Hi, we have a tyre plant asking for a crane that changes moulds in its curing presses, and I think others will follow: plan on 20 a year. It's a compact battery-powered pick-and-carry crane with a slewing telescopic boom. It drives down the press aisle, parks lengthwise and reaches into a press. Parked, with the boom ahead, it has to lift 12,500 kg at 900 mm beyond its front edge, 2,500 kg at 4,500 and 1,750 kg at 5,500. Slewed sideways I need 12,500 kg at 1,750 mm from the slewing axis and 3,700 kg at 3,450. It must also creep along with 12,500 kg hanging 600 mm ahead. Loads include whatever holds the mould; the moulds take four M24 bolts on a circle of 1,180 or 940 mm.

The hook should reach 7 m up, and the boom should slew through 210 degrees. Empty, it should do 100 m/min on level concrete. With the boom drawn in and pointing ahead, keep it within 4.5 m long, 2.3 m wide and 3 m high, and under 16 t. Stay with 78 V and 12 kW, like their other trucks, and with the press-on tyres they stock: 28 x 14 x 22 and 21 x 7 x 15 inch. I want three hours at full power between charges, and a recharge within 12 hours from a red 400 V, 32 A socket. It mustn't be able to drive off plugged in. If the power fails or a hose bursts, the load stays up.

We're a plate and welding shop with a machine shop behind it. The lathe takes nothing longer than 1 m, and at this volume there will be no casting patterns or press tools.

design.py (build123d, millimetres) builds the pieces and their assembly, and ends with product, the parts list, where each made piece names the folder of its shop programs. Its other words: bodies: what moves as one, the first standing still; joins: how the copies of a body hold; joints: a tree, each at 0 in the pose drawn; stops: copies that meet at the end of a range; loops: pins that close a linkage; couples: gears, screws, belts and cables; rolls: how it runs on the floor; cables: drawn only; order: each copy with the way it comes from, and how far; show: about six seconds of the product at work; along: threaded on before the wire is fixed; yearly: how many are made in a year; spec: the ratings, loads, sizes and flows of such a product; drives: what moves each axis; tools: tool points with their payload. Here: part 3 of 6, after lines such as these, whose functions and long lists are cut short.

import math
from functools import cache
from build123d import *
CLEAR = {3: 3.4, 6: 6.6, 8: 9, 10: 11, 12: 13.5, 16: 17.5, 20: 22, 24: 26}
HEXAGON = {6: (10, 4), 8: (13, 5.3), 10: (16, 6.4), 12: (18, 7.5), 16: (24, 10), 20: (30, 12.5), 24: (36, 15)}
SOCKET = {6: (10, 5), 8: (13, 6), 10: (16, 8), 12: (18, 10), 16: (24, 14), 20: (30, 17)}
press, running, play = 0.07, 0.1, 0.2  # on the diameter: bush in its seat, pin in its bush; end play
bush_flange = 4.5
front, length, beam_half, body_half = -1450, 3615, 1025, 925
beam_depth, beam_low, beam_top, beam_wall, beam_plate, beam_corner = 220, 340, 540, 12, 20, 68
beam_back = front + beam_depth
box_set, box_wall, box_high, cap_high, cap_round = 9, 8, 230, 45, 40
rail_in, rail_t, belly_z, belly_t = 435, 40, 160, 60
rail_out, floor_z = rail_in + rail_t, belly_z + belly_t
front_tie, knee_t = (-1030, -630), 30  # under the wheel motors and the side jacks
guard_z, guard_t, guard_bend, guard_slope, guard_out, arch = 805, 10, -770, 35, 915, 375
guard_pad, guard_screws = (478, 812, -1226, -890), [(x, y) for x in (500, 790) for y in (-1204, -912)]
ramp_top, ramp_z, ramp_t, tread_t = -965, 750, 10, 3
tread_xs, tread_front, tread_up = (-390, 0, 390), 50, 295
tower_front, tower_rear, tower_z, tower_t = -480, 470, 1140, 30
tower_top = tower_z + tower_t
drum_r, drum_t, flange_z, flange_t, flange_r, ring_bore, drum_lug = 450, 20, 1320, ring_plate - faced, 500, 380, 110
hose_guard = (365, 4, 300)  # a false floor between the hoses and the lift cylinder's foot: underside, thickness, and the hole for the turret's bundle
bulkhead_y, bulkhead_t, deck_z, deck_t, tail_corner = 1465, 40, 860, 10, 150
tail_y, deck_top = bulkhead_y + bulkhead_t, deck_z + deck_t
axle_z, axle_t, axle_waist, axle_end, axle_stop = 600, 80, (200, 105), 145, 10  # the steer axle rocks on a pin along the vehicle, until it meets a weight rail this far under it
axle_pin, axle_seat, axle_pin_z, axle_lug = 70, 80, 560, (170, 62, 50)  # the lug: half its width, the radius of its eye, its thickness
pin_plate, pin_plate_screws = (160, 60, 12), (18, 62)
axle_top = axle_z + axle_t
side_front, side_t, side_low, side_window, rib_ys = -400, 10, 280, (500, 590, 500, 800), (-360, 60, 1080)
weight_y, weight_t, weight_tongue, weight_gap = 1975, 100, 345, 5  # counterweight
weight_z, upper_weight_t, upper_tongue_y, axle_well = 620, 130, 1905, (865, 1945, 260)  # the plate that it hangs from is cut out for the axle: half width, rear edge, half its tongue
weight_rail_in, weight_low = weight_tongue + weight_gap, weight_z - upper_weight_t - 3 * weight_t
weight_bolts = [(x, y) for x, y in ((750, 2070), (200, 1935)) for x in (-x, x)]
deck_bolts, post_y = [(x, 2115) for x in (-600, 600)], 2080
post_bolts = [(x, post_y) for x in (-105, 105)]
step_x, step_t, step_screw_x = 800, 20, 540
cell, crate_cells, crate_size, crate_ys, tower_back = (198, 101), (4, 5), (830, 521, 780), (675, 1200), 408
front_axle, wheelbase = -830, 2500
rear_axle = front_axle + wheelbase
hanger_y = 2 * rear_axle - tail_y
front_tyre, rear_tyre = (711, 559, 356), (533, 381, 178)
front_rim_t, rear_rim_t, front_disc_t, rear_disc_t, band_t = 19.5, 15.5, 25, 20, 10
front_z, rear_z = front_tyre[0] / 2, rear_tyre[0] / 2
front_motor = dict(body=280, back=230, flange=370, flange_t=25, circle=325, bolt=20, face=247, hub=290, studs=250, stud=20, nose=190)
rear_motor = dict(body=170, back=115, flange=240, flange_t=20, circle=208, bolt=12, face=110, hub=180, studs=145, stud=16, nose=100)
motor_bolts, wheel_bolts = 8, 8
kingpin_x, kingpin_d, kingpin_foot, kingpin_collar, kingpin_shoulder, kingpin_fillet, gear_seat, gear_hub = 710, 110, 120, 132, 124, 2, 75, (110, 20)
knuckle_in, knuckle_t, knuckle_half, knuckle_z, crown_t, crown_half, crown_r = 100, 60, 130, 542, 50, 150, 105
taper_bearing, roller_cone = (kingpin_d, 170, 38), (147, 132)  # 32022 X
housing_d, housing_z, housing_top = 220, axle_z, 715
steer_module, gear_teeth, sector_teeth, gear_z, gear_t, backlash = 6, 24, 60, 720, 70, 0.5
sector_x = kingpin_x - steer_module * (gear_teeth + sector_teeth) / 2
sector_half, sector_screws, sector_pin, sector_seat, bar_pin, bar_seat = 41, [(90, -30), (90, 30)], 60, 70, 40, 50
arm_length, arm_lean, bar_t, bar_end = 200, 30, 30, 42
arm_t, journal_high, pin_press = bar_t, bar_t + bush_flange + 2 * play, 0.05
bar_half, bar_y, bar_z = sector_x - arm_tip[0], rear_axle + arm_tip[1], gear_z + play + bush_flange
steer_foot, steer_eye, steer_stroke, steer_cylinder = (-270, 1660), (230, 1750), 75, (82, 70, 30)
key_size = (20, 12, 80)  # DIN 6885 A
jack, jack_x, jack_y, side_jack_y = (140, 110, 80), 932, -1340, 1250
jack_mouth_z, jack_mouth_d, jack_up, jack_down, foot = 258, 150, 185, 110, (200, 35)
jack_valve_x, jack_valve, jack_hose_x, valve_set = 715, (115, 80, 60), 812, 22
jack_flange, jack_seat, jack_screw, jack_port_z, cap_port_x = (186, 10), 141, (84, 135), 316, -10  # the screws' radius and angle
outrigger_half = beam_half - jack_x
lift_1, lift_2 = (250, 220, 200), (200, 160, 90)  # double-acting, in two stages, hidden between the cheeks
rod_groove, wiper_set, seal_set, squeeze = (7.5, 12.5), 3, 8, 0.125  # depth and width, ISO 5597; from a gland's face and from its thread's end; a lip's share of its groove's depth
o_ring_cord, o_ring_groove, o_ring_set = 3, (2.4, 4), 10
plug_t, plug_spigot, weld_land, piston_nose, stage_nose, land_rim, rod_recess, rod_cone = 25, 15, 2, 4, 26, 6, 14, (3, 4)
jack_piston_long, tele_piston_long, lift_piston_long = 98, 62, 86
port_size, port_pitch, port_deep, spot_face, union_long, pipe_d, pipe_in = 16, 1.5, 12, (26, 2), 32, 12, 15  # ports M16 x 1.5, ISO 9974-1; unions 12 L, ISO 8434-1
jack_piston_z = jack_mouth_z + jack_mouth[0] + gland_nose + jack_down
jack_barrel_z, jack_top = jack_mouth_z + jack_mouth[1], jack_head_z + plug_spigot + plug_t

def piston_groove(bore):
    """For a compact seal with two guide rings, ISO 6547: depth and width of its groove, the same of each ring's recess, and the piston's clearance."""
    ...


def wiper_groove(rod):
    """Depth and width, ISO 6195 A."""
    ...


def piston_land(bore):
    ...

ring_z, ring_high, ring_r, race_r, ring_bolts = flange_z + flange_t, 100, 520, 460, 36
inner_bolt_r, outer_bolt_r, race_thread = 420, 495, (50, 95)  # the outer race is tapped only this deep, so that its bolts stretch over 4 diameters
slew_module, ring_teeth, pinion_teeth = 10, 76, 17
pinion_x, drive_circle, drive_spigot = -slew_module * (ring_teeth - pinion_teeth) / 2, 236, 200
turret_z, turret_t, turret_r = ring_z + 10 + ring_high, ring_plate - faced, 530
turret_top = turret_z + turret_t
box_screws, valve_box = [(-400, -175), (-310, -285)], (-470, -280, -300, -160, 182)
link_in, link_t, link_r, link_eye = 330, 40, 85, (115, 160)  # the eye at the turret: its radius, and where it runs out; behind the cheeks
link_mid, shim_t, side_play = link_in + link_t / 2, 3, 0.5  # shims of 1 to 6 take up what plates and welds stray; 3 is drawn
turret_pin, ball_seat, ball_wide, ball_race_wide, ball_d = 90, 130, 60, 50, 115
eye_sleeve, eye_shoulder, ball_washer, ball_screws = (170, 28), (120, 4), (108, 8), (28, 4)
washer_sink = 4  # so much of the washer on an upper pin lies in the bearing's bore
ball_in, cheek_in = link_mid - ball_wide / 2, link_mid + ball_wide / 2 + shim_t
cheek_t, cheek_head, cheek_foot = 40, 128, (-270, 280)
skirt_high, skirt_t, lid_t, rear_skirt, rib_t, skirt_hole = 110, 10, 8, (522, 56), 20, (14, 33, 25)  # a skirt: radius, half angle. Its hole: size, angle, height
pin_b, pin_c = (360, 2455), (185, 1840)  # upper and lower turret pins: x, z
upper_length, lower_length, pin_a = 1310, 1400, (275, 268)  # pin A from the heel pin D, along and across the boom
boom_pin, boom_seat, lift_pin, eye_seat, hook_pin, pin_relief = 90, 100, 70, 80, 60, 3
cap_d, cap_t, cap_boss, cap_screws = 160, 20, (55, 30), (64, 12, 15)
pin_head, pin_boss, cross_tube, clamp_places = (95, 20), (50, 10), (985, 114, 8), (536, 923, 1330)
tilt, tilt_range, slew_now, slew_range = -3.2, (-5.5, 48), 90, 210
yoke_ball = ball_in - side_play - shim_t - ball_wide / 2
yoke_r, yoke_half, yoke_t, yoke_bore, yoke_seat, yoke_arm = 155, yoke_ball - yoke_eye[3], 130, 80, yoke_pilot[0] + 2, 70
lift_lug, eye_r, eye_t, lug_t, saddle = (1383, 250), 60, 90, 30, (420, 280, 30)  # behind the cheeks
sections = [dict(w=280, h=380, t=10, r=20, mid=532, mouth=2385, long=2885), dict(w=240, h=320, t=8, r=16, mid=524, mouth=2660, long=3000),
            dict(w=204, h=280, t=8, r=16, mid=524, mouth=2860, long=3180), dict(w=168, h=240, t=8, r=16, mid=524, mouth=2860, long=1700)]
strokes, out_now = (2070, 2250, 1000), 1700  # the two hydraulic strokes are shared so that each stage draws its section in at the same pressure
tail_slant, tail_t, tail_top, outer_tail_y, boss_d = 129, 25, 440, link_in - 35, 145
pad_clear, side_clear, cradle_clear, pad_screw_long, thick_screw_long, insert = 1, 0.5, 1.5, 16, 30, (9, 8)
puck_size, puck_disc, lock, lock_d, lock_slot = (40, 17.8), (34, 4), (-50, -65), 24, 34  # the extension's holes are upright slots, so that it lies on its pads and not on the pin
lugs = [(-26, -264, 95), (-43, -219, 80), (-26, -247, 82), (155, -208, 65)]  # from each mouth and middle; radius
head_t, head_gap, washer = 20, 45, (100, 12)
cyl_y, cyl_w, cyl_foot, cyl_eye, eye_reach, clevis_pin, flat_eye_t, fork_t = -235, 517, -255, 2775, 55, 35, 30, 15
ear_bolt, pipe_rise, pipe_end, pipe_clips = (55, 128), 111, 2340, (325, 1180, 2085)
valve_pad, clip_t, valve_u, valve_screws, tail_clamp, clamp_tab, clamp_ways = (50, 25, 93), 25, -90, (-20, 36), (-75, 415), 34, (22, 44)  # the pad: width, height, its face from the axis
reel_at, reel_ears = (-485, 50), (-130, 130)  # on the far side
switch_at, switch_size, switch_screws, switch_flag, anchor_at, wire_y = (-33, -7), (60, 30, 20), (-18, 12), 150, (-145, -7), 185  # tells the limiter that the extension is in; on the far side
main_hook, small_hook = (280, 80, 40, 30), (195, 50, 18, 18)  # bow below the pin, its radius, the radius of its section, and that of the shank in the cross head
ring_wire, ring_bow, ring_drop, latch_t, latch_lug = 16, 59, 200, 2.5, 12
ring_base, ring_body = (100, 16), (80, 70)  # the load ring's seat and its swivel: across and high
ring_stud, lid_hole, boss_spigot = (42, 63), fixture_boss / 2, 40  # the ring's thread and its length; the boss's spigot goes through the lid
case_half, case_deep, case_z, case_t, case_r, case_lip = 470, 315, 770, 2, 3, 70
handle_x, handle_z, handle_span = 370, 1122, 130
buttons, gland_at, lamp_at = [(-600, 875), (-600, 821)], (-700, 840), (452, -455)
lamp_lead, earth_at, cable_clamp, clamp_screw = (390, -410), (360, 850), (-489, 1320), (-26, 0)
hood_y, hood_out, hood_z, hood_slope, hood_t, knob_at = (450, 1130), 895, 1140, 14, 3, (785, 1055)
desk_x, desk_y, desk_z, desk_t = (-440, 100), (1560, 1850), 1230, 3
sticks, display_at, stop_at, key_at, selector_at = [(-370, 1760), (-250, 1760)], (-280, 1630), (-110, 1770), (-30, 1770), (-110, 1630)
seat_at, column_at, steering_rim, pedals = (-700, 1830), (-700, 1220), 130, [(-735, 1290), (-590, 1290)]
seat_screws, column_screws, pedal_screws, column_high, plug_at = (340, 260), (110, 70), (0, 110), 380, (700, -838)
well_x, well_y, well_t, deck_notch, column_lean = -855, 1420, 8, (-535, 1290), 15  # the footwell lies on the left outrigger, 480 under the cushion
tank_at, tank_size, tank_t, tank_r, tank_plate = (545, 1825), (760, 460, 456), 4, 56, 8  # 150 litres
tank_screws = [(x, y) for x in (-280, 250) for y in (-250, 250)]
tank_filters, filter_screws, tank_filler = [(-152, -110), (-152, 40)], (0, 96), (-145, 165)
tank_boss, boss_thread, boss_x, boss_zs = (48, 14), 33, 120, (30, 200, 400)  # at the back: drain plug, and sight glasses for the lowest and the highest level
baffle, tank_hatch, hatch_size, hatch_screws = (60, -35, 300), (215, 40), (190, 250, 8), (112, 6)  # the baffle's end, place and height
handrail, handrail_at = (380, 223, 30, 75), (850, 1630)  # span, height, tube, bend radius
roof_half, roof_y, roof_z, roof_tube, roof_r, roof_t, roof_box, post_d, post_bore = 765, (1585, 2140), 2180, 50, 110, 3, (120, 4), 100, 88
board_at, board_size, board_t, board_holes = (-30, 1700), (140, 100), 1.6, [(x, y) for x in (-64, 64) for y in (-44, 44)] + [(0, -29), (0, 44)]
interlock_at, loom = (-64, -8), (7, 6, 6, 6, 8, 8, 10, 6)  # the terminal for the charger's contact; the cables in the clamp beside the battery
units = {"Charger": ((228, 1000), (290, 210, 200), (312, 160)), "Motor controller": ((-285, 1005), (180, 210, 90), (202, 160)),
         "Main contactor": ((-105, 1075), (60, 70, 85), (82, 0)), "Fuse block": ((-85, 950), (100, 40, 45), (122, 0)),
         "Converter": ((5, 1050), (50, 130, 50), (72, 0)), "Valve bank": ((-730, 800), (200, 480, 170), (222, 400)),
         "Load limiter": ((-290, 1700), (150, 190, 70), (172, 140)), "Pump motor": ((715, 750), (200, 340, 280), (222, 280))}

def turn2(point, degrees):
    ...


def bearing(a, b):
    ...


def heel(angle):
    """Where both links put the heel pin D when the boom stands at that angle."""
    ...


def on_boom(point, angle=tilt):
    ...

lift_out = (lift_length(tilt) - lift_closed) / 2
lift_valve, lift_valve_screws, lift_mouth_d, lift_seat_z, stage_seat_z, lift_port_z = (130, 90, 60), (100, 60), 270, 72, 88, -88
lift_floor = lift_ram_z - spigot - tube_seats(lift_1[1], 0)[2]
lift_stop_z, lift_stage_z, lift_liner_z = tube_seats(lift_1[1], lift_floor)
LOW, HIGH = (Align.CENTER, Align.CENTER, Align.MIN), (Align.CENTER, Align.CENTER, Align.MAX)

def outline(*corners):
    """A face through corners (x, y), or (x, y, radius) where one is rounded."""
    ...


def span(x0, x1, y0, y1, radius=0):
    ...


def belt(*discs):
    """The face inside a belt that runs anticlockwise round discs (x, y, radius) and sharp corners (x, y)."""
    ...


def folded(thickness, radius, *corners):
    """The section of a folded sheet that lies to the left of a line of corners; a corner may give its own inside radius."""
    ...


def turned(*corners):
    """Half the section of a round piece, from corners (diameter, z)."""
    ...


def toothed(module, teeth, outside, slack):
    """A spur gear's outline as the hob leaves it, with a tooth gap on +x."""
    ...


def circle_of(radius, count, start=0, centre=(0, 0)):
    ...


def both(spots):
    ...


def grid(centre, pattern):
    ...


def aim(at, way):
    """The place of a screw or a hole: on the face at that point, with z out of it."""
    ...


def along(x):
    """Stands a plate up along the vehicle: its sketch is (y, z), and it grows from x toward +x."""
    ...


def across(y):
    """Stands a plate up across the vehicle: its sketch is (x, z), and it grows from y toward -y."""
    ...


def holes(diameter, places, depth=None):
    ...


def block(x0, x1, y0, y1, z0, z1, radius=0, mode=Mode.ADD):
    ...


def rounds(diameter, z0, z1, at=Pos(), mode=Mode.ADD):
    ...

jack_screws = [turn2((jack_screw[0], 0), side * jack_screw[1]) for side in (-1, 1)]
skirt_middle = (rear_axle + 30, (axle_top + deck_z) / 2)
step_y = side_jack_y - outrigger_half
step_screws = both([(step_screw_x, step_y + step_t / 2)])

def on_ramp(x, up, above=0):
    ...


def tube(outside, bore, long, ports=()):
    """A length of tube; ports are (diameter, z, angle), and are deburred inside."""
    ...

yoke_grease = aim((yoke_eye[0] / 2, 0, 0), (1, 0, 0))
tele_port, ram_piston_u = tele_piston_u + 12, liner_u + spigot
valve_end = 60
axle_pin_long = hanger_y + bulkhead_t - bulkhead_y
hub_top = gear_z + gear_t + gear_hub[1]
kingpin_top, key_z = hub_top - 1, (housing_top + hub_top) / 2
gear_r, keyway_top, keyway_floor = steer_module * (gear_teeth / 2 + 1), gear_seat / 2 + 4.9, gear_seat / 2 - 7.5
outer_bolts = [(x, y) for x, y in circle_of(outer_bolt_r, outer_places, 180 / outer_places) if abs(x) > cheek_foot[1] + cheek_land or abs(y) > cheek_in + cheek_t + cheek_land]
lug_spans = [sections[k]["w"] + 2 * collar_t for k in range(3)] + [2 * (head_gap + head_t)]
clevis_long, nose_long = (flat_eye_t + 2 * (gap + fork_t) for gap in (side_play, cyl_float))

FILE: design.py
def tank_half(bosses=()):
    x, y = tank_size[0] / 2, tank_size[1] / 2
    with BuildPart() as wall:
        extrude(folded(tank_t, tank_r, (0, -y), (x, -y), (x, y), (0, y)), tank_size[2])
        if bosses:
            holes(boss_thread + 1, [aim((boss_x, y, z), (0, 1, 0)) for z in bosses], tank_t)
    return wall.part


def make_tank_wall():
    return tank_half()


def make_outer_tank_wall():
    return tank_half(boss_zs)


def make_tank_baffle():
    """The returning oil goes round it on its way to the suction filter."""
    with BuildPart() as plate:
        extrude(span(tank_t - tank_size[0] / 2, baffle[0], 0, baffle[2]), tank_t)
    return plate.part


@cache
def make_tank_boss():
    return tube(tank_boss[0], boss_thread, tank_boss[1])


def make_tank_bottom():
    x, y = tank_size[0] / 2, tank_size[1] / 2 + 38
    with BuildPart() as plate:
        extrude(span(-x, x, -y, y, tank_r + 20), tank_plate)
        holes(CLEAR[10], tank_screws)
    return plate.part


def make_tank_top():
    x, y = tank_size[0] / 2, tank_size[1] / 2
    with BuildPart() as plate:
        extrude(span(-x, x, -y, y, tank_r + tank_t), tank_plate)
        holes(66, tank_filters)
        holes(8, [spot for at in tank_filters for spot in grid(at, filter_screws)])
        holes(boss_thread + 1, [tank_filler])
        holes(hatch_size[0], [tank_hatch])
        holes(8, circle_of(*hatch_screws, 0, tank_hatch))
    return plate.part


def bent_tube(points, radius, outside, wall):
    with BuildPart() as part:
        with BuildLine() as path:
            FilletPolyline(*points, radius=radius)
        with BuildSketch(Plane(points[0], z_dir=Vector(points[1]) - Vector(points[0]))):
            Circle(outside / 2)
            Circle(outside / 2 - wall, mode=Mode.SUBTRACT)
        sweep(path=path.line)
    return part.part


roof_deep = roof_y[1] - roof_y[0]
rail_tube = ([(0, 0, 0), (0, 0, handrail[1]), (-handrail[0], 0, handrail[1]), (-handrail[0], 0, 0)], handrail[3], handrail[2], 2.5)
bow_tube = ([(0, -roof_deep / 2, 0), (roof_half, -roof_deep / 2, 0), (roof_half, roof_deep / 2, 0), (0, roof_deep / 2, 0)], roof_r, roof_tube, 3)


def make_handrail():
    return bent_tube(*rail_tube)


@cache
def make_roof_bow():
    return bent_tube(*bow_tube)


def make_roof_sheet():
    with BuildPart() as plate:
        extrude(span(-roof_half - 6, roof_half + 6, -roof_deep / 2 - 6, roof_deep / 2 + 6, roof_r + 6), roof_t)
    return plate.part


def make_roof_beam():
    with BuildPart() as beam:
        with BuildSketch():
            RectangleRounded(roof_box[0], roof_tube, 2 * roof_box[1])
            RectangleRounded(roof_box[0] - 2 * roof_box[1], roof_tube - 2 * roof_box[1], roof_box[1], mode=Mode.SUBTRACT)
        extrude(amount=roof_deep - roof_tube)
    return beam.part


def make_roof_post():
    return tube(post_d, post_bore, roof_z - roof_tube / 2 - deck_top - beam_plate)


def make_post_foot():
    with BuildPart() as plate:
        extrude(span(-150, 150, -70, 70, 20), beam_plate)
        holes(CLEAR[20], [(x, y - post_y) for x, y in post_bolts])
    return plate.part


def make_stop_board():
    with BuildPart() as board:
        extrude(span(-board_size[0] / 2, board_size[0] / 2, -board_size[1] / 2, board_size[1] / 2), board_t)
        holes(3.2, board_holes)
    return board.part


# ================================================================ bought parts
def hexagon(flats, z0, z1, mode=Mode.ADD):
    extrude(Pos(0, 0, z0) * outline(*circle_of(flats / math.sqrt(3), 6)), z1 - z0, mode=mode)


@cache
def make_screw(standard, size, long):
    with BuildPart() as part:
        rounds(size, -long, 0)
        if standard == "ISO4017":
            hexagon(HEXAGON[size][0], 0, HEXAGON[size][1])
        elif standard == "ISO4762":
            rounds(SOCKET[size][0], 0, size)
            hexagon(SOCKET[size][1], 0.45 * size, size, Mode.SUBTRACT)
        elif standard == "ISO10642":
            Cone(size / 2, 1.12 * size, 0.62 * size, align=HIGH)
            hexagon(0.6 * size, -0.44 * size, 0, Mode.SUBTRACT)
        else:
            across_head, high = {"ISO7380": (1.75 * size, 0.55 * size), "ISO7045": (1.87 * size, 0.8 * size)}[standard]
            revolve(turned((0, 0), (across_head, 0), (across_head, 0.25 * high), (0.8 * across_head, 0.7 * high), (0.5 * across_head, high), (0, high)), Axis.Z)
            hexagon(0.4 * size, 0.4 * high, high, Mode.SUBTRACT)
    return part.part


@cache
def make_nut(size, flats, high):
    with BuildPart() as nut:
        hexagon(flats, 0, high)
        holes(size, [(0, 0)])
    return nut.part


stud_long, stud_in = weight_z - weight_low + 80, 55


def make_weight_stud():
    with BuildPart() as bar:
        rounds(20, -stud_long, 0)
    return bar.part


def make_weight_nut():
    with BuildPart() as nut:
        hexagon(30, 0, 18)
        revolve(turned((0, 18), (28, 18), (28, 22), (24, 24), (0, 24)), Axis.Z)
        holes(20, [(0, 0)])
    return nut.part


@cache
def make_insert():
    with BuildPart() as part:
        rounds(insert[0], -insert[1], 0)
        holes(8, [(0, 0)])
    return part.part


@cache
def make_o_ring(bore):
    with BuildPart() as ring:
        Torus((bore + o_ring_cord) / 2, o_ring_cord / 2)
    return ring.part


@cache
def make_union():
    """Screws into a port, seals on its face, and grips a pipe or a hose's stem with a cutting ring."""
    with BuildPart() as union:
        rounds(port_size, -port_deep, 0)
        rounds(18, 0, union_long)
        hexagon(22, 0, 9)
        hexagon(22, union_long - 15, union_long)
        holes(9, [(0, 0)])
        holes(pipe_d, [(0, 0, union_long)], pipe_in)
    return union.part


banjo_outlet = (-38, 0, 14)


@cache
def make_banjo():
    with BuildPart() as union:
        rounds(port_size, -port_deep, 0)
        rounds(24, 0, 26)
        hexagon(22, 26, 33)
        rounds(18, -24, 0, aim(banjo_outlet, (-1, 0, 0)) * Pos(0, 0, -10))
        rounds(24, -15, 0, aim(banjo_outlet, (-1, 0, 0)))
    return union.part


@cache
def make_grease_nipple():
    with BuildPart() as nipple:
        revolve(turned((0, -6), (12, -6), (12, 3), (5, 5), (5, 7), (6.5, 8.5), (4.5, 11), (0, 11)), Axis.Z)
        hexagon(14, 0, 3.5)
    return nipple.part


@cache
def make_seal(rod, deep, wide):
    """A lip seal or wiper on a rod, drawn free."""
    floor, edge = rod + 2 * deep, 0.05
    half = [(floor, edge), (floor - 3, edge), (rod - 2 * squeeze * deep, 0.4 * wide)]
    with BuildPart() as ring:
        revolve(turned(*half, *[(d, wide - z) for d, z in half[::-1]]), Axis.Z)
    return ring.part


def make_wiper(rod):
    return make_seal(rod, *wiper_groove(rod))


@cache
def make_piston_seal(bore):
    """A compact seal between its two guide rings, drawn free; z = 0 is its middle."""
    deep, wide, recess, guide, _ = piston_groove(bore)
    flank = wide / 2 - 0.05
    half = [(bore - 2 * deep, flank), (bore - 2 * recess, flank), (bore - 2 * recess, flank + guide), (bore, flank + guide), (bore, flank), (bore + 2 * squeeze * deep, wide / 5)]
    with BuildPart() as ring:
        revolve(turned(*half, *[(d, -z) for d, z in half[::-1]]), Axis.Z)
    return ring.part


@cache
def make_tyre_band(rim, wide):
    seat = rim - press
    with BuildPart() as band:
        revolve(turned((seat + 2, 0), (rim + 2 * band_t, 0), (rim + 2 * band_t, wide), (seat + 2, wide), (seat, wide - 4), (seat, 4)), Axis.Z)
    return band.part


@cache
def make_tyre(outside, rim, wide):
    base = rim + 2 * band_t
    with BuildPart() as tyre:
        revolve(turned((base, 0), (outside, wide / 14, 22), (outside, wide - wide / 14, 22), (base, wide)), Axis.Z)
    return tyre.part


hub_t = 28


def make_motor_case(body, back, flange, flange_t, circle, bolt, face, **_):
    """A radial-piston wheel motor with its brake; z = 0 is the face that is bolted on."""
    nose = face - hub_t - 1
    with BuildPart() as case:
        revolve(turned((0, -back), (0.7 * body, -back), (0.7 * body, 30 - back), (body, 40 - back), (body, 0), (flange, 0), (flange, flange_t), (body, flange_t), (0.9 * body, nose - 15), (0.7 * body, nose),
                       (0.35 * body + play, nose), (0.35 * body + play, play), (0.75 * body + play, play), (0.75 * body + play, -0.2 * body - play), (0, -0.2 * body - play)), Axis.Z)
        holes(CLEAR[bolt], circle_of(circle / 2, motor_bolts, 22.5))
    return case.part


def make_motor_shaft(body, face, hub, studs, stud, nose, **_):
    """Its cylinder block, shaft and wheel flange."""
    with BuildPart() as shaft:
        revolve(turned((0, -0.2 * body), (0.75 * body, -0.2 * body), (0.75 * body, 0), (0.35 * body, 0), (0.35 * body, face - hub_t), (hub, face - hub_t), (hub, face), (nose, face), (nose, face + 22), (nose - 6, face + 25), (0, face + 25)), Axis.Z)
        holes(stud, circle_of(studs / 2, wheel_bolts))
    return shaft.part


def make_bearing_cone():
    bore, _, wide = taper_bearing
    with BuildPart() as ring:
        revolve(turned((bore + 5, 0), (roller_cone[0], 0), (roller_cone[1], wide), (bore, wide), (bore, 2.5)), Axis.Z)
    return ring.part


def make_bearing_cup():
    _, outside, wide = taper_bearing
    with BuildPart() as ring:
        revolve(turned((roller_cone[0] + running, 0), (outside, 0), (outside, wide), (roller_cone[1] + running, wide)), Axis.Z)
    return ring.part


@cache
def make_ball_ring():
    with BuildPart() as ring:
        Sphere(ball_d / 2)
        Cylinder(ball_d, ball_wide, mode=Mode.INTERSECT)
        holes(turret_pin, [(0, 0)])
    return ring.part


@cache
def make_ball_race():
    with BuildPart() as ring:
        Cylinder(ball_seat / 2, ball_race_wide)
        Sphere((ball_d + running) / 2, mode=Mode.SUBTRACT)
    return ring.part


def make_key():
    with BuildPart() as key:
        with BuildSketch(Plane.YZ):
            SlotOverall(key_size[2], key_size[0], rotation=90)
        extrude(amount=key_size[1])
    return key.part


steer_long, steer_mid, steer_piston = math.dist(steer_foot, steer_eye), journal_high / 2, (150, 190)
on_steer_axis = Pos(0, 0, steer_mid) * along(0)


def steering_eye(x):
    rounds(70, 0, journal_high - play, Pos(x, 0))
    holes(bar_pin, [(x, 0)])


def make_steering_barrel():
    with BuildPart() as barrel:
        block(0, 50, -22, 22, 0, journal_high - play)
        steering_eye(0)
        rounds(steer_cylinder[0], 45, 330, on_steer_axis)
        rounds(steer_cylinder[1], steer_piston[0] - steer_stroke, steer_piston[1] + steer_stroke, on_steer_axis, Mode.SUBTRACT)
        rounds(steer_cylinder[2] + running, steer_piston[1], 330, on_steer_axis, Mode.SUBTRACT)
    return barrel.part


def make_steering_rod():
    with BuildPart() as bar:
        rounds(steer_cylinder[1] - running, *steer_piston, on_steer_axis)
        rounds(steer_cylinder[2], steer_piston[1], steer_long - 25, on_steer_axis)
        steering_eye(steer_long)
    return bar.part


race_high, race_ball, race_sink = ring_high - 10, 16, 17


def make_inner_race():
    """The row of balls is drawn as a bead on this ring."""
    pitch = slew_module * ring_teeth / 2
    with BuildPart() as race:
        rounds(2 * race_r - 1, 0, race_high)
        with Locations((0, 0, ring_high / 2)):
            Torus(race_r, race_ball)
        holes(2 * pitch - 1.6 * slew_module, [(0, 0)])
        extrude(toothed(slew_module, ring_teeth, pitch + 1.25 * slew_module, -0.8), race_high, mode=Mode.SUBTRACT)
        holes(CLEAR[16], circle_of(inner_bolt_r, ring_bolts))
        holes(26, [(x, y, race_high) for x, y in circle_of(inner_bolt_r, ring_bolts)], race_sink)
    return race.part


def make_outer_race():
    with BuildPart() as race:
        revolve(turned((2 * race_r + 1, 10), (2 * ring_r - 6, 10), (2 * ring_r, 13), (2 * ring_r, ring_high + 10), (2 * race_r + 1, ring_high + 10)), Axis.Z)
        with Locations((0, 0, ring_high / 2)):
            Torus(race_r, race_ball + running, mode=Mode.SUBTRACT)
        for size, deep in zip((CLEAR[20], 20), race_thread):
            holes(size, [(x, y, ring_high + 10) for x, y in outer_bolts], deep)
        holes(18, [aim((*turn2((ring_r, 0), a), z), (*turn2((1, 0), a), 0)) for z, angles in ((38, (-165, -135, -95, -75, -55, -35)), (84, (-145, -65, -45, -25))) for a in angles], 8)  # grease and filling plugs
    return race.part


drive_flange, drive_high = 20, 470


def make_slew_drive():
    """Planetary gearbox, brake and orbital motor, from the face of the turret base."""
    with BuildPart() as case:
        revolve(turned((70.2, -turret_t), (drive_spigot, -turret_t), (drive_spigot, 0), (270, 0), (270, drive_flange), (190, drive_flange), (190, 110), (204, 115), (204, 235), (170, 250), (170, 330), (120, 340), (120, drive_high),
                       (0, drive_high), (0, 100), (70.2, 100)), Axis.Z)
        holes(CLEAR[12], circle_of(drive_circle / 2, 8, 22.5))
        holes(12, [(0, 0, drive_high)], 14)
    return case.part


def make_slew_pinion():
    low = ring_z + 12 - turret_top
    with BuildPart() as pinion:
        extrude(Pos(0, 0, low) * toothed(slew_module, pinion_teeth, slew_module * (pinion_teeth / 2 + 1), 0.8), 80)
        rounds(70, low + 80, 99.8)
    return pinion.part


@cache
def make_sensor(across_body, long):
    """A transducer or encoder with an M12 spigot."""
    with BuildPart() as sensor:
        revolve(turned((0, -10), (12, -10), (12, 0), (across_body, 0), (across_body, long - 14), (14, long - 12), (14, long), (0, long)), Axis.Z)
        hexagon(across_body, 0, 9)
    return sensor.part


def valve_block(size, screws, screw):
    """A holding valve that lies on z = 0, with a transducer's port in its +y side."""
    long, wide, high = size
    with BuildPart() as valve:
        block(-long / 2, long / 2, -wide / 2, wide / 2, 0, high, 4)
        holes(CLEAR[screw], screws)
        holes(12, [aim((0, wide / 2, high / 2), (0, 1, 0))], 14)
    return valve.part


@cache
def make_jack_valve():
    return valve_block(jack_valve, grid((0, 0), (80, 0)), 10)


def make_lift_valve():
    return valve_block(lift_valve, grid((0, 0), lift_valve_screws), 10)


valve_ring, valve_port = 16, ((valve_end, 0, pipe_rise - valve_pad[2]), (1, 0, 0))


def make_telescope_valve():
    with BuildPart() as valve:
        block(-75, valve_end, -25, 25, 0, 40, 3)
        block(-75, -32, -25, 25, 40, 66, 3)
        rounds(24, -100, -75, Pos(0, 0, 44) * along(0))
        holes(CLEAR[8], [(x, 0) for x in valve_screws])
        holes(valve_ring + 2 * o_ring_cord, [aim((tele_port - valve_u, 0, 0), (0, 0, -1))], o_ring_groove[0])
        holes(14, [aim((tele_port - valve_u, 0, 0), (0, 0, -1))], 20)
        holes(port_size, [aim(*valve_port)], port_deep + 1)
    return valve.part


def make_turret_valves():
    x0, x1, y0, y1, high = valve_box
    with BuildPart() as bank:
        block(x0, x1, y0, y1, 0, 6, 8)
        block(x0, x1, y0 + 30, y1 - 30, 6, 120)
        for x in (x0 + 32, (x0 + x1) / 2, x1 - 32):
            rounds(46, 120, high, Pos(x, (y0 + y1) / 2))
        holes(CLEAR[8], box_screws)
    return bank.part


@cache
def make_hose_clamp():
    with BuildPart() as clamp:
        block(-13, 13, -16, 16, 0, 62, 3)
        block(0, clamp_tab + 11, -12, 12, 0, 5, 3)
        holes(CLEAR[8], [(clamp_tab, 0)])
        holes(16.5, [aim((13, 0, z), (1, 0, 0)) for z in clamp_ways])
    return clamp.part


def make_cable_reel():
    with BuildPart() as reel:
        extrude(belt((reel_ears[0], 0, 16), (reel_ears[1], 0, 16)), 6)
        revolve(turned((0, 0), (200, 0), (200, 70, 12), (90, 70), (90, 95, 8), (0, 95)), Axis.Z)
        holes(CLEAR[8], [(u, 0) for u in reel_ears])
    return reel.part


def make_extension_switch():
    long, wide, high = switch_size
    with BuildPart() as switch:
        block(-long / 2, long / 2, -wide / 2, wide / 2, 0, high, 3)
        holes(CLEAR[6], [(-u, 0) for u in switch_screws])
    return switch.part


anchor_high = wire_y - lug_spans[2] / 2


def make_wire_anchor():
    """Takes the pull of the reel's cable, which runs on to the switch."""
    with BuildPart() as post:
        revolve(turned((0, -14), (8, -14), (8, 0), (16, 0), (16, anchor_high + 10), (0, anchor_high + 10)), Axis.Z)
        hexagon(17, 0, 8)
        holes(5, [aim((8, 0, anchor_high), (1, 0, 0))])
    return post.part


def shank_head(wire, room=0):
    """The top of a hook's shank, which turns on a thrust bearing in the cross head."""
    seat = -60 - 1.4 * wire
    return turned((0, seat - wire), (2 * wire + room, seat - wire), (2 * wire + room, seat - room), (2.7 * wire + room, seat - room), (2.7 * wire + room, seat + wire + room), (0, seat + wire + room))


def make_cross_head(wire, wide):
    """Hangs on a pin along y."""
    with BuildPart() as head:
        rounds(3.4 * wire, -60 - 2.4 * wire, 0)
        rounds(hook_pin + 36, -wide / 2, wide / 2, across(0))
        holes(hook_pin + play, [across(0)])
        revolve(shank_head(wire, running), Axis.Z, mode=Mode.SUBTRACT)
    return head.part


def latch_pin(drop, bow, wire, shank):
    return bow - wire + 14, -82 - 2.4 * shank


def latch_angles(drop, bow, wire, shank):
    """Where the latch points when it lies against the inside of the hook's tip, and when it is pushed in against the neck."""
    pin, neck = latch_pin(drop, bow, wire, shank), (-bow, bow * math.sqrt(3) - drop)
    return bearing(pin, (bow - wire, -drop)) % 360, bearing(pin, neck) % 360 + math.degrees(math.asin((bow + wire + latch_t) / math.dist(pin, neck)))


def make_hook(drop, bow, wire, shank):
    bend, top, neck, pin = turn2((bow, 0), 120), -60 - 2.4 * shank, bow * math.sqrt(3) - drop, latch_pin(drop, bow, wire, shank)
    with BuildPart() as hook:
        with BuildLine(Plane.YZ) as path:
            straight = Line((0, top), (0, neck))
            TangentArc(straight @ 1, (bend[0], bend[1] - drop), tangent=(0, -1))
            CenterArc((0, -drop), bow, 120, 240)
        with BuildSketch(Plane.XY.offset(top)):
            Circle(wire)
        sweep(path=path.line)
        revolve(shank_head(shank), Axis.Z)
        extrude(Plane.YZ * belt((0, pin[1], 8), (*pin, 8)), latch_lug / 2, both=True)
        holes(6 + play, [along(0) * Pos(*pin)])
    return hook.part


latch_wide = latch_lug + 1 + 2 * latch_t


def make_latch(drop, bow, wire, shank):
    """Shuts the hook's throat. It turns about z and points along x; its torsion spring is not drawn"""
    long = math.dist(latch_pin(drop, bow, wire, shank), (bow - wire, -drop)) + 4
    with BuildPart() as latch:
        block(20, long, -latch_t, 0, -latch_wide / 2, latch_wide / 2)
        for z in (-latch_wide / 2, latch_wide / 2 - latch_t):
            extrude(Pos(0, 0, z) * belt((0, 0, 7), (40, -latch_t), (40, 0)), latch_t)
        holes(6 + play, [(0, 0)])
    return latch.part


def make_load_ring():
    """A swivel load ring with its M42 stud, rated as the main hook is; z = 0 is the top of the fixture's boss."""
    bow, top, (size, long), (base, thick), (body, high) = ring_bow, ring_drop, ring_stud, ring_base, ring_body
    with BuildPart() as ring:
        with BuildLine(Plane.XZ) as path:
            CenterArc((0, top - bow), bow, 0, 180)
            Line((-bow, top - bow), (-bow, 32 + bow))
            CenterArc((0, 32 + bow), bow, 180, 180)
            Line((bow, 32 + bow), (bow, top - bow))
        with BuildSketch(Plane((bow, 0, top - bow))):
            Circle(ring_wire)
        sweep(path=path.line)
        revolve(turned((0, -long), (size, -long), (size, 0), (base, 0), (base, thick), (body, thick + 6), (body, high, 14), (0, high)), Axis.Z)
    return ring.part


ear_t = 5


def unit_base(name, screw):
    _, (wide, high, _), (across_screws, _) = units[name]
    block(-across_screws / 2 - 9, across_screws / 2 + 9, -high / 2, high / 2, 0, ear_t, 4)
    holes(CLEAR[screw], grid((0, 0), units[name][2]))


def make_cased_unit(name, fins=0):
    """An electric unit in its own case, on a foot with screw holes."""
    wide, high, deep = units[name][1]
    with BuildPart() as unit:
        unit_base(name, 8)
        block(-wide / 2, wide / 2, -high / 2, high / 2, ear_t, deep, 5)
        for k in range(fins):
            x = (k - (fins - 1) / 2) * (wide - 30) / fins
            block(x - 5, x + 5, -high / 2, high / 2, deep - 22, deep, mode=Mode.SUBTRACT)
    return unit.part


def make_valve_bank():
    wide, long, high = units["Valve bank"][1]
    with BuildPart() as bank:
        unit_base("Valve bank", 10)
        block(-wide / 2, wide / 2, -long / 2, long / 2, ear_t, high)
        for x in (-50, 50):
            for k in range(8):
                rounds(44, high, high + 70, Pos(x, (k - 3.5) * 56))
    return bank.part


motor_axis, pump_long = 135, 190


def make_pump_motor():
    wide, long, high = units["Pump motor"][1]
    axis = Pos(0, 0, motor_axis) * across(0)
    with BuildPart() as motor:
        unit_base("Pump motor", 10)
        block(-60, 60, -long / 2 + 20, long / 2 - 20, ear_t, motor_axis)
        rounds(wide, -long / 2, long / 2, axis)
        rounds(wide - 30, long / 2, long / 2 + 50, axis)
        block(-55, 55, -120, 0, motor_axis, high, 6)
        block(-50, 50, long / 2, long / 2 + pump_long, motor_axis - 60, motor_axis + 60, 15)
    return motor.part


battery_ear_x, battery_plug = rail_in + rail_t / 2, (-310, -214, -78, 62)


def make_battery(plug=True):
    """A crate of cells; in the one with the plug, a packing block takes the place of the twentieth."""
    wide, long, high = crate_size
    ledge = deck_z - floor_z
    with BuildPart() as battery:
        block(-wide / 2, wide / 2, -long / 2, long / 2, 0, high, 8)
        block(7 - wide / 2, wide / 2 - 7, 7 - long / 2, long / 2 - 7, high - 25, high, mode=Mode.SUBTRACT)
        with Locations((0, 0, high - 25)):
            with GridLocations(*cell, *crate_cells):
                Box(cell[0] - 2, cell[1] - 2, 20, align=LOW)
        if plug:
            block(*battery_plug, high - 5, high + 75, 8)
        for side in (-1, 1):
            block(side * (wide / 2 - 4), side * (battery_ear_x + 11), -40, 40, ledge, ledge + 10)
        holes(CLEAR[12], both([(battery_ear_x, 0)]))
    return battery.part


stem = 38


def make_panel_part(*head):
    """A switch, joystick or gland for a 22.5 hole; head: its outline above the panel."""
    with BuildPart() as part:
        revolve(turned((0, -stem), (22, -stem), (22, 0), *head), Axis.Z)
    return part.part


def make_joystick():
    return make_panel_part((70, 0), (70, 6), (50, 20), (22, 48), (12, 52), (12, 85), (34, 95), (38, 130, 12), (0, 135))


def make_stop_button():
    return make_panel_part((30, 0), (30, 12), (22, 12), (22, 20), (40, 22), (40, 32, 6), (0, 35))


def make_push_button():
    return make_panel_part((30, 0), (30, 11, 2), (22, 11), (22, 14), (0, 14))


def make_key_switch():
    with BuildPart() as switch:
        add(make_push_button())
        block(-11, 11, -1.5, 1.5, 14, 40)
    return switch.part


def make_display():
    with BuildPart() as display:
        add(make_panel_part((40, 0), (40, 5), (0, 5)))
        block(-85, 85, -55, 55, 5, 35, 10)
        block(-70, 45, -42, 42, 33, 35, 3, Mode.SUBTRACT)
    return display.part


def make_cable_gland():
    with BuildPart() as part:
        add(make_panel_part((27, 0), (27, 22), (19, 28), (0, 28)))
        hexagon(27, 0, 6)
        holes(15, [(0, 0)])
    return part.part


def make_grommet():
    with BuildPart() as part:
        revolve(turned((6, -tower_t), (17, -tower_t), (18.4, 2 - tower_t), (18.4, 0), (26, 0), (26, 3), (6, 3)), Axis.Z)
    return part.part


def make_earth_lug():
    with BuildPart() as lug:
        extrude(belt((0, 0, 8), (-26, 0, 4)), 1)
        rounds(6, -30, -16, Pos(0, 0, 3.2) * along(0))
        holes(8.4, [(0, 0)])
    return lug.part


def cable_level(k):
    return 915 + 11 * k


def make_cable_clamp():
    with BuildPart() as clamp:
        block(-10, 10, -12, 12, 0, cable_level(len(loom)) - deck_top, 3)
        block(clamp_screw[0] - 11, 0, -12, 12, 0, ear_t, 3)
        holes(CLEAR[8], [clamp_screw])
        for k, size in enumerate(loom):
            holes(size, [aim((0, 12, cable_level(k) - deck_top), (0, 1, 0))], 24)
    return clamp.part


def make_handle():
    with BuildPart() as handle:
        block(-handle_span / 2 - 15, handle_span / 2 + 15, -8, 8, 26, 40, 6)
        for x in (-handle_span / 2, handle_span / 2):
            rounds(15, 0, 26, Pos(x, 0))
            holes(6, [aim((x, 0, 0), (0, 0, -1))], 14)
    return handle.part


def make_star_knob():
    with BuildPart() as knob:
        revolve(turned((0, -15), (10, -15), (10, 0), (20, 0), (20, 12), (42, 15), (42, 26, 4), (0, 26)), Axis.Z)
        holes(13, circle_of(23, 6))
    return knob.part


lamp_eye = Pos(18, -10, 137) * across(0)


def make_work_lamp():
    with BuildPart() as lamp:
        revolve(turned((0, -20), (10, -20), (10, 0), (34, 0), (34, 12), (20, 16), (20, 100), (0, 100)), Axis.Z)
        revolve(lamp_eye * turned((0, -25), (80, -25), (140, 10), (150, 14), (150, 50), (136, 50), (136, 40), (0, 44)), Axis(lamp_eye.position, (0, 1, 0)))
        for turn in (0, 90):
            for x in (-45, -15, 15, 45):
                half = math.sqrt(73 ** 2 - x ** 2)
                with Locations(lamp_eye * Rot(0, 0, turn) * Pos(x, 0, 52)):
                    Box(4, 2 * half, 5)
    return lamp.part


def make_charging_plug():
    """IEC 60309, 400 V, 32 A, in its dust cap."""
    with BuildPart() as part:
        revolve(turned((0, 0), (26, 0), (36, 28), (54, 50), (58, 120), (62, 120), (62, 165, 5), (0, 165)), Axis.Z)
        hexagon(68, 70, 125)
    return part.part


def make_seat():
    with BuildPart() as seat:
        block(-seat_screws[0] / 2 - 18, seat_screws[0] / 2 + 18, -seat_screws[1] / 2 - 18, seat_screws[1] / 2 + 18, 0, ear_t, 12)
        holes(CLEAR[10], grid((0, 0), seat_screws))
        block(-135, 135, -150, 150, ear_t, 60, 20)
        extrude(Plane.YZ * outline((-230, 60, 20), (215, 60, 30), (260, 420, 35), (175, 420, 35), (130, 145, 40), (-230, 160, 45)), 215, both=True)
    return seat.part


column_axis = Rot(-column_lean, 0, 0)

def make_steering_column():
    with BuildPart() as column:
        block(-68, 68, -50, 50, 0, ear_t, 10)
        holes(CLEAR[10], grid((0, 0), column_screws))
        extrude(Plane.YZ * outline((-42, ear_t), (45, ear_t), turn2((42, 150), -column_lean), turn2((-42, 150), -column_lean)), 42, both=True)
        rounds(50, 150, column_high, column_axis)
        rounds(20 + running, column_high - 80, column_high, column_axis, Mode.SUBTRACT)
    return column.part


def make_steering_wheel():
    with BuildPart() as wheel:
        revolve(turned((0, -80 + play), (20, -80 + play), (20, 1), (60, 1), (80, 45, 10), (0, 45)), Axis.Z)
        with Locations((0, 0, 50)):
            Torus(steering_rim, 15)
        for angle in (90, 210, 330):
            extrude(Rot(0, 0, angle) * across(0) * outline((25, 20), (steering_rim - 2, 45), (steering_rim - 2, 55), (25, 36)), 11, both=True)
    return wheel.part


def make_pedal():
    with BuildPart() as pedal:
        block(-35, 35, -68, 68, 0, ear_t, 8)
        holes(CLEAR[8], grid((0, 0), pedal_screws))
        extrude(Plane.YZ * outline((-38, ear_t), (38, ear_t), (38, 30), (-38, 95), (-38, 80), (-10, 45)), 32, both=True)
    return pedal.part


def make_tank_filter():
    with BuildPart() as part:
        extrude(belt((0, -filter_screws[1] / 2, 13), (0, 0, 42), (0, filter_screws[1] / 2, 13), (0, 0, 42)), 8)
        revolve(turned((0, -430), (64, -430), (64, 0), (76, 0), (76, 48, 8), (0, 48)), Axis.Z)
        holes(CLEAR[8], grid((0, 0), filter_screws))
    return part.part


def make_tank_plug(*head):
    """What screws into one of the tank's bosses; head: its outline outside."""
    with BuildPart() as part:
        revolve(turned((0, -12), (boss_thread, -12), (boss_thread, 0), *head), Axis.Z)
    return part.part


def make_filler_cap():
    return make_tank_plug((42, 0), (42, 6), (70, 10), (70, 41, 8), (0, 41))


def make_drain_plug():
    with BuildPart() as part:
        add(make_tank_plug((40, 0), (40, 5), (0, 5)))
        hexagon(17, -5, 5, Mode.SUBTRACT)
    return part.part


@cache
def make_sight_glass():
    with BuildPart() as part:
        add(make_tank_plug((40, 0), (40, 1), (0, 1)))
        hexagon(40, 1, 9)
        holes(24, [(0, 0, 9)], 3)
    return part.part


def make_tank_hatch():
    _, wide, thick = hatch_size
    with BuildPart() as cover:
        rounds(wide, 0, thick)
        holes(CLEAR[8], circle_of(*hatch_screws))
    return cover.part


spacer_high = 12


def make_spacer():
    with BuildPart() as spacer:
        hexagon(5.5, 0, spacer_high)
        rounds(3, -6, 0)
        holes(3, [(0, 0, spacer_high)], 7)
    return spacer.part


def make_lock_pin():
    shank, long = lock_d, lug_spans[2] + 12
    with BuildPart() as pin:
        revolve(turned((0, -24), (41, -24), (45, -22), (45, 0), (shank, 0), (shank, long - 6), (shank - 5, long), (0, long)), Axis.Z)
    return pin.part


# ================================================================ where every copy lies: right before left, near before far
HERE, ROUND, OVER = Pos(), Rot(0, 0, 180), Rot(180, 0, 0)


def up(z):
    return Pos(0, 0, z)


def tipped(point, angle):
    """A frame in the plane of the linkage, with its x at that angle above level."""
    return Pos(point[0], 0, point[1]) * Rot(0, -angle, 0)


def on(frames, *spots):
    """Each of the spots (places, or points) in each of the frames."""
    return [frame * (spot if isinstance(spot, Location) else Pos(*spot)) for frame in (frames if isinstance(frames, list) else [frames]) for spot in spots]


def outward(point, y):
    """On the two faces at -y and +y, with z out of them."""
    return on(tipped(point, 0), across(-y), ROUND * across(-y))


def inward(point, y):
    return on(tipped(point, 0), ROUND * across(y), across(y))


def plates(y, thickness):
    """Two like plates that stand at -y and +y and grow outward."""
    return [across(-y), across(y + thickness)]


def facing(y, thickness):
    """A plate across the vehicle on the right, from y back, and the same plate turned round on the left."""
    return [across(y + thickness), ROUND * across(-y)]


heel_pin, upper_pin, lug_pin = heel(tilt), on_boom(pin_a), on_boom(lift_lug)
boom = tipped(heel_pin, tilt)
lower, upper, lift = tipped(pin_c, bearing(heel_pin, pin_c)), tipped(pin_b, bearing(upper_pin, pin_b)), tipped(pin_c, bearing(pin_c, lug_pin) - 90)
stage, ram = lift * up(lift_out), lift * up(2 * lift_out)
mouths = [boom * Pos(s["mouth"] + out_now * (k > 0), 0, s["mid"]) for k, s in enumerate(sections)]
barrel = boom * Pos(0, cyl_y, cyl_w)
rods = barrel * Pos(out_now, 0)
hook, head_hook = (Pos((mouths[k] * tipped(lugs[k], 0)).position) for k in (2, 3))
fixture = hook * up(main_hook[2] + ring_wire - main_hook[0] - main_hook[1] - ring_drop)
jacks = [Pos(side * jack_x, y) * turn for y in (jack_y, side_jack_y) for side, turn in ((1, HERE), (-1, ROUND))]
jack_valves = [Pos(side * jack_valve_x, y, beam_low) * turn * OVER for y, turn in ((jack_y - valve_set, ROUND), (side_jack_y, HERE)) for side in (1, -1)]
outriggers, hoods = on(Pos(0, side_jack_y), HERE, ROUND), on(Pos(0, sum(hood_y) / 2), HERE, ROUND)
front_hubs = [Pos(side * rail_out, front_axle, front_z) * Rot(0, side * 90, 0) for side in (1, -1)]
pivots = [Pos(side * kingpin_x, rear_axle) * turn for side, turn in ((1, HERE), (-1, ROUND))]
rear_hubs = on(pivots, Pos(-knuckle_in, 0, rear_z) * Rot(0, 90, 0))
keyed = on(pivots, Rot(0, 0, 180 / gear_teeth))
sectors = [Pos(side * sector_x, rear_axle, gear_z) * turn for side, turn in ((1, HERE), (-1, ROUND))]
bar_pins = [Pos(side * bar_half, bar_y) for side in (1, -1)]
steering = Pos(*steer_foot, bar_z + bar_t) * Rot(0, 0, bearing(steer_foot, steer_eye))
slew_drive, case, tank = Pos(pinion_x, 0, turret_top), Pos(0, tower_front, case_z), Pos(*tank_at, deck_top)
tank_lid, roof = tank * up(2 * tank_plate + tank_size[2]), Pos(0, sum(roof_y) / 2, roof_z)
tank_bosses = on(tank, *[aim((boss_x, tank_size[1] / 2, tank_plate + z), (0, 1, 0)) for z in boss_zs]) + on(tank_lid, tank_filler)
wall_units = ["Charger", "Motor controller", "Main contactor", "Fuse block", "Converter"]
link_ends = [(-upper_length, 0), (-lower_length, 0)]
upper_boom_pins, lower_boom_pins = (on(frame, *inward(end, link_in + link_t)) for frame, end in zip((upper, lower), link_ends))
upper_turret_pins, lower_turret_pins = (inward(pin, cheek_in + cheek_t) for pin in (pin_b, pin_c))
lower_clamps = on(lower, *[Pos(-at, side * link_mid, -link_r) * OVER for side in (-1, 1) for at in clamp_places])
tail_clamps = on(boom * tipped(tail_clamp, 0), across(-sections[0]["w"] / 2 - tail_t), OVER * across(-sections[0]["w"] / 2 - tail_t))
clevis_pins = [barrel * Pos(cyl_foot, 0, -clevis_long / 2), rods * Pos(cyl_eye, 0, -nose_long / 2)]
axle_pivot = Pos(0, rear_axle, axle_pin_z)
axle_ends = on(axle_pivot, across(-axle_waist[1]), ROUND * across(-axle_waist[1]))
axle_pin_end = Pos(0, hanger_y + bulkhead_t, axle_pin_z) * ROUND * across(0)
upper_balls, lower_balls = (inward(pin, link_mid) for pin in (pin_b, pin_c))
yoke_balls = on(lift, across(-yoke_ball), OVER * across(-yoke_ball))
panel_parts = {"Joystick": [Pos(*at, desk_z) for at in sticks], "Display": [Pos(*display_at, desk_z)], "Key switch": [Pos(*key_at, desk_z)], "Desk stop button": [Pos(*stop_at, desk_z)],
               "Hook selector": [Pos(*selector_at, desk_z)], "Front stop button": [aim((-case_half, *buttons[0]), (-1, 0, 0))], "Lamp button": [aim((-case_half, *buttons[1]), (-1, 0, 0))], "Cable gland": [aim((case_half, *gland_at), (1, 0, 0))]}

places = {
    # the frame
    "Belly": [up(belly_z)],
    "Rail": [along(rail_in), along(-rail_out)],
    "Front tie": [up(belly_z)],
    "Tower front": [across(tower_front + tower_t)],
    "Tower rear": [across(tower_back)],
    "Tower top": [up(tower_z)],
    "Hose guard": [up(hose_guard[0])],
    "Bulkhead": [across(tail_y)],
    "Drum": [up(tower_top)],
    "Ring seat": [up(flange_z)],
    "Drum lug": on([HERE, ROUND], Pos(0, drum_r, flange_z) * along(-drum_lug / 2)),
    "Beam back": [up(beam_low) * across(beam_back)],
    "Beam bottom": [Pos(0, front, beam_low)],
    "Beam top": [Pos(0, front, beam_top - beam_plate)],
    "Beam face": [Pos(0, front, beam_low)],
    "Right box wall": [Pos(0, front, beam_top)],
    "Left box wall": [Pos(0, front, beam_top)],
    "Right box cap": [Pos(0, front, beam_top + box_high)],
    "Left box cap": [Pos(0, front, beam_top + box_high)],
    "Ramp": [HERE],
    "Right mudguard": [HERE],
    "Left mudguard": [HERE],
    "Guard skirt": [along(guard_out - guard_t), along(-guard_out)],
    "Deck rib": [Pos(side * rail_out, 0) * facing(y, beam_wall)[side < 0] for side in (1, -1) for y in rib_ys],
    "Right side deck": [HERE],
    "Left side deck": [HERE],
    "Hood post": [Pos(side * knob_at[0], 0) * across(y) for side in (1, -1) for y in (hood_y[0] + hood_t + beam_wall, hood_y[1] - hood_t)],
    "Outrigger plate": on(outriggers, up(beam_low), up(beam_top - beam_plate)),
    "Outrigger web": on(on(outriggers, (rail_out, 0, beam_low + beam_plate)), *plates(outrigger_half - beam_plate, beam_wall)),
    "Outrigger knee": [Pos(side * rail_out, 0, belly_z) * facing(side_jack_y + outrigger_half - knee_t, knee_t)[side < 0] for side in (1, -1)],
    "Step plate": [Pos(side * rail_out, 0) * facing(step_y, step_t)[side < 0] for side in (1, -1)],
    "Footwell": [HERE],
    "Weight rail": [along(weight_rail_in), along(-weight_rail_in - rail_t)],
    "Axle hanger": [across(hanger_y + bulkhead_t)],
    "Weight plate": [up(weight_z)],
    "Axle plate": [Pos(0, rear_axle, axle_z)],
    "Axle lug": axle_ends,
    "Axle bush": on(axle_ends, up(axle_lug[2]) * OVER),
    "Axle shim": on(axle_ends, up(axle_lug[2] + bush_flange + side_play)),
    "Axle pin": [axle_pin_end * up(-axle_pin_long)],
    "Axle pin plate": [axle_pin_end],
    "Axle pin screw": on(axle_pin_end * up(pin_plate[2]), *both([(x, 0) for x in pin_plate_screws])),
    "Rear skirt": [along(body_half - step_t), along(-body_half)],
    "Skirt cover": [Pos(side * body_half, *skirt_middle) * turn * along(0) for side, turn in ((1, HERE), (-1, ROUND))],
    "Kingpin housing": pivots,
    "Steering anchor": [Pos(*steer_foot, axle_top)],
    "Upper weight": [up(weight_z - upper_weight_t)],
    "Counterweight": [up(weight_low + k * weight_t) for k in (2, 1, 0)],
    "Weight stud": on(up(weight_z + stud_in), *weight_bolts),
    "Weight nut": on(up(weight_low), *[Pos(*at) * OVER for at in weight_bolts]),
    "Top weight": [up(axle_top)],
    "Rear deck": [up(deck_z)],
    "Deck bolt": on(up(deck_top), *deck_bolts),
    "Step screw": on(up(deck_top), *step_screws),
    "Guard pad": [up(guard_z), Pos(-sum(guard_pad[:2]), 0, guard_z)],
    "Ramp pad": [HERE],
    "Pad screw": on(up(guard_z + tread_t), *both(guard_screws)) + [Pos(x, front + tread_front, beam_top + tread_t) for x in tread_xs] + [on_ramp(x, tread_up, tread_t) for x in tread_xs],
    # jacks
    "Jack barrel": on(jacks, up(jack_barrel_z)),
    "Jack mouth": on(jacks, up(jack_mouth_z)),
    "Jack cap": on(jacks, up(jack_top) * OVER),
    "Jack gland": on(jacks, up(jack_mouth_z)),
    "Jack piston": on(jacks, up(jack_piston_z + jack_piston_long) * OVER),
    "Jack rod": on(jacks, up(jack_piston_z + rod_recess) * OVER),
    "Jack foot": jacks,
    "Foot screw": on(jacks, up(21) * OVER),
    "Jack screw": on(on(jacks, up(beam_low - jack_flange[1]) * OVER), *jack_screws),
    "Jack banjo": on(jacks, (cap_port_x, 0, jack_top)),
    "Jack valve": jack_valves,
    "Jack valve screw": on(on(jack_valves, up(jack_valve[2])), *grid((0, 0), (80, 0))),
    "Jack transducer": on(jack_valves, aim((0, jack_valve[1] / 2, jack_valve[2] / 2), (0, 1, 0))),
    # wheels and steering
    "Front motor case": front_hubs,
    "Front motor shaft": front_hubs,
    "Front motor screw": on(on(front_hubs, up(front_motor["flange_t"])), *circle_of(front_motor["circle"] / 2, motor_bolts, 22.5)),
    "Front disc": on(front_hubs, up(front_motor["face"])),
    **dict.fromkeys(("Front rim", "Front tyre band", "Front tyre"), on(front_hubs, up(guard_out - rail_out - front_tyre[2]))),
    "Front wheel bolt": on(on(front_hubs, up(front_motor["face"] + front_disc_t)), *circle_of(front_motor["studs"] / 2, wheel_bolts)),
    "Rear motor case": rear_hubs,
    "Rear motor shaft": rear_hubs,
    "Rear motor screw": on(on(rear_hubs, up(rear_motor["flange_t"])), *circle_of(rear_motor["circle"] / 2, motor_bolts, 22.5)),
    "Rear disc": on(rear_hubs, up(rear_motor["face"])),
    **dict.fromkeys(("Rear rim", "Rear tyre band", "Rear tyre"), on(rear_hubs, up(knuckle_in - rear_tyre[2] / 2))),
    "Rear wheel bolt": on(on(rear_hubs, up(rear_motor["face"] + rear_disc_t)), *circle_of(rear_motor["studs"] / 2, wheel_bolts)),
    "Knuckle leg": on(pivots, up(rear_z) * along(-knuckle_in - knuckle_t)),
    "Knuckle top": on(pivots, up(knuckle_z)),
    "Kingpin": keyed,
    "Lower bearing cone": on(pivots, up(housing_z)),
    "Lower bearing cup": on(pivots, up(housing_z)),
    "Upper bearing cone": on(pivots, up(housing_top) * OVER),
    "Upper bearing cup": on(pivots, up(housing_top) * OVER),
    "Bearing spacer": on(pivots, up(housing_z + taper_bearing[2])),
    "Key": on(on(keyed, HERE, ROUND), (keyway_floor, 0, key_z)),
    "Steering gear": on(keyed, up(gear_z)),
    "Kingpin washer": on(pivots, up(hub_top)),
    "Kingpin bolt": on(pivots, up(hub_top + washer[1])),
    "Sector pivot": on(sectors, up(-gear_z)),
    "Steering sector": sectors,
    "Steering arm": [sectors[0] * up(-arm_t), sectors[1] * OVER],
    "Sector screw": on(on(sectors, up(gear_t)), *sector_screws),
    "Sector bush": on(sectors, up(-arm_t)),
    "Sector washer": on(sectors, up(gear_t + play)),
    "Sector bolt": on(sectors, up(gear_t + play + washer[1])),
    "Steering bar": [Pos(0, bar_y, bar_z)],
    "Bar bush": on(bar_pins, up(bar_z)),
    "Bar pin": on(bar_pins, up(gear_z)),
    "Steering barrel": [steering],
    "Steering rod": [steering],
    "Steering pin": on(steering, (steer_long, 0)),
    # slewing ring and turret
    "Inner race": [up(ring_z)],
    "Outer race": [up(ring_z)],
    "Inner ring screw": on(up(ring_z + race_high - race_sink), *circle_of(inner_bolt_r, ring_bolts)),
    "Outer ring bolt": on(up(turret_top), *outer_bolts),
    "Turret base": [up(turret_z)],
    "Cheek": plates(cheek_in, cheek_t),
    "Rear turret skirt": [up(turret_top) * ROUND],
    "Turret rib": [up(turret_top) * ROUND],
    "Front turret skirt": [up(turret_top)],
    "Rear turret lid": [up(turret_top + skirt_high)],
    "Front turret lid": [up(turret_top + skirt_high)],
    "Slew drive": [slew_drive],
    "Slew pinion": [slew_drive * ROUND],
    "Drive screw": on(slew_drive * up(drive_flange), *circle_of(drive_circle / 2, 8, 22.5)),
    "Slew encoder": [slew_drive * up(drive_high)],
    "Turret valves": [up(turret_top + skirt_high + lid_t)],
    "Turret valve screw": on(up(turret_top + skirt_high + lid_t + 6), *box_screws),
    # links
    "Upper turret pin": upper_turret_pins,
    "Lower turret pin": lower_turret_pins,
    "Cap screw": on(upper_turret_pins + lower_turret_pins, *[Pos(*at, -cap_t) * OVER for at in circle_of(*cap_screws)]),
    "Cap nipple": on(upper_turret_pins + lower_turret_pins, up(-cap_t - cap_boss[1]) * OVER),
    "Upper link": on(upper, *plates(link_in, link_t)),
    "Lower link": on(lower, *plates(link_in, link_t)),
    "Link tube": [lower * Pos(-cross_tube[0], 0) * across(link_in)],
    **dict.fromkeys(("Upper link eye", "Upper link bearing"), upper_balls),
    **dict.fromkeys(("Lower link eye", "Lower link bearing"), lower_balls),
    "Turret ball": upper_balls + lower_balls + yoke_balls,
    "Turret ball washer": on(upper_balls, up(ball_wide / 2 - washer_sink)),
    "Turret ball screw": on(on(upper_balls, up(ball_wide / 2 - washer_sink + ball_washer[1])), *circle_of(*ball_screws, 45)),
    "Link shim": [at for pin in (pin_b, pin_c) for at in outward(pin, cheek_in - shim_t)],
    "Yoke shim": outward(pin_c, yoke_ball + ball_wide / 2),
    "Pin shim": on(upper_boom_pins + lower_boom_pins, up(link_t + side_play)),
    "Upper pin stop": on(upper, *outward(link_ends[0], link_in + link_t)),
    "Lower pin stop": on(lower, *outward(link_ends[1], link_in + link_t)),
    "Link clamp": lower_clamps,
    "Link clamp screw": on(lower_clamps, (clamp_tab, 0, 5)),
    # lift cylinder
    "Lift yoke": [lift * up(-yoke_t / 2)],
    **dict.fromkeys(("Yoke eye", "Yoke bearing"), yoke_balls),
    "Lift barrel": [lift * up(lift_floor - plug_spigot)],
    "Lift base": [lift * up(lift_floor - plug_spigot - plug_t)],
    "Lift valve": [lift * up(lift_floor - plug_spigot - plug_t) * OVER * ROUND],
    "Lift mouth": [lift * up(lift_seat_z) * OVER],
    "Lift gland": [lift * up(lift_seat_z) * OVER],
    "Yoke nipple": on(yoke_balls, yoke_grease),
    "Lift stage piston": [stage * up(lift_floor)],
    "Lift stage seal": [stage * up(lift_floor + piston_land(lift_1[1]) / 2)],
    "Lift stage stop": [stage * up(lift_stop_z)],
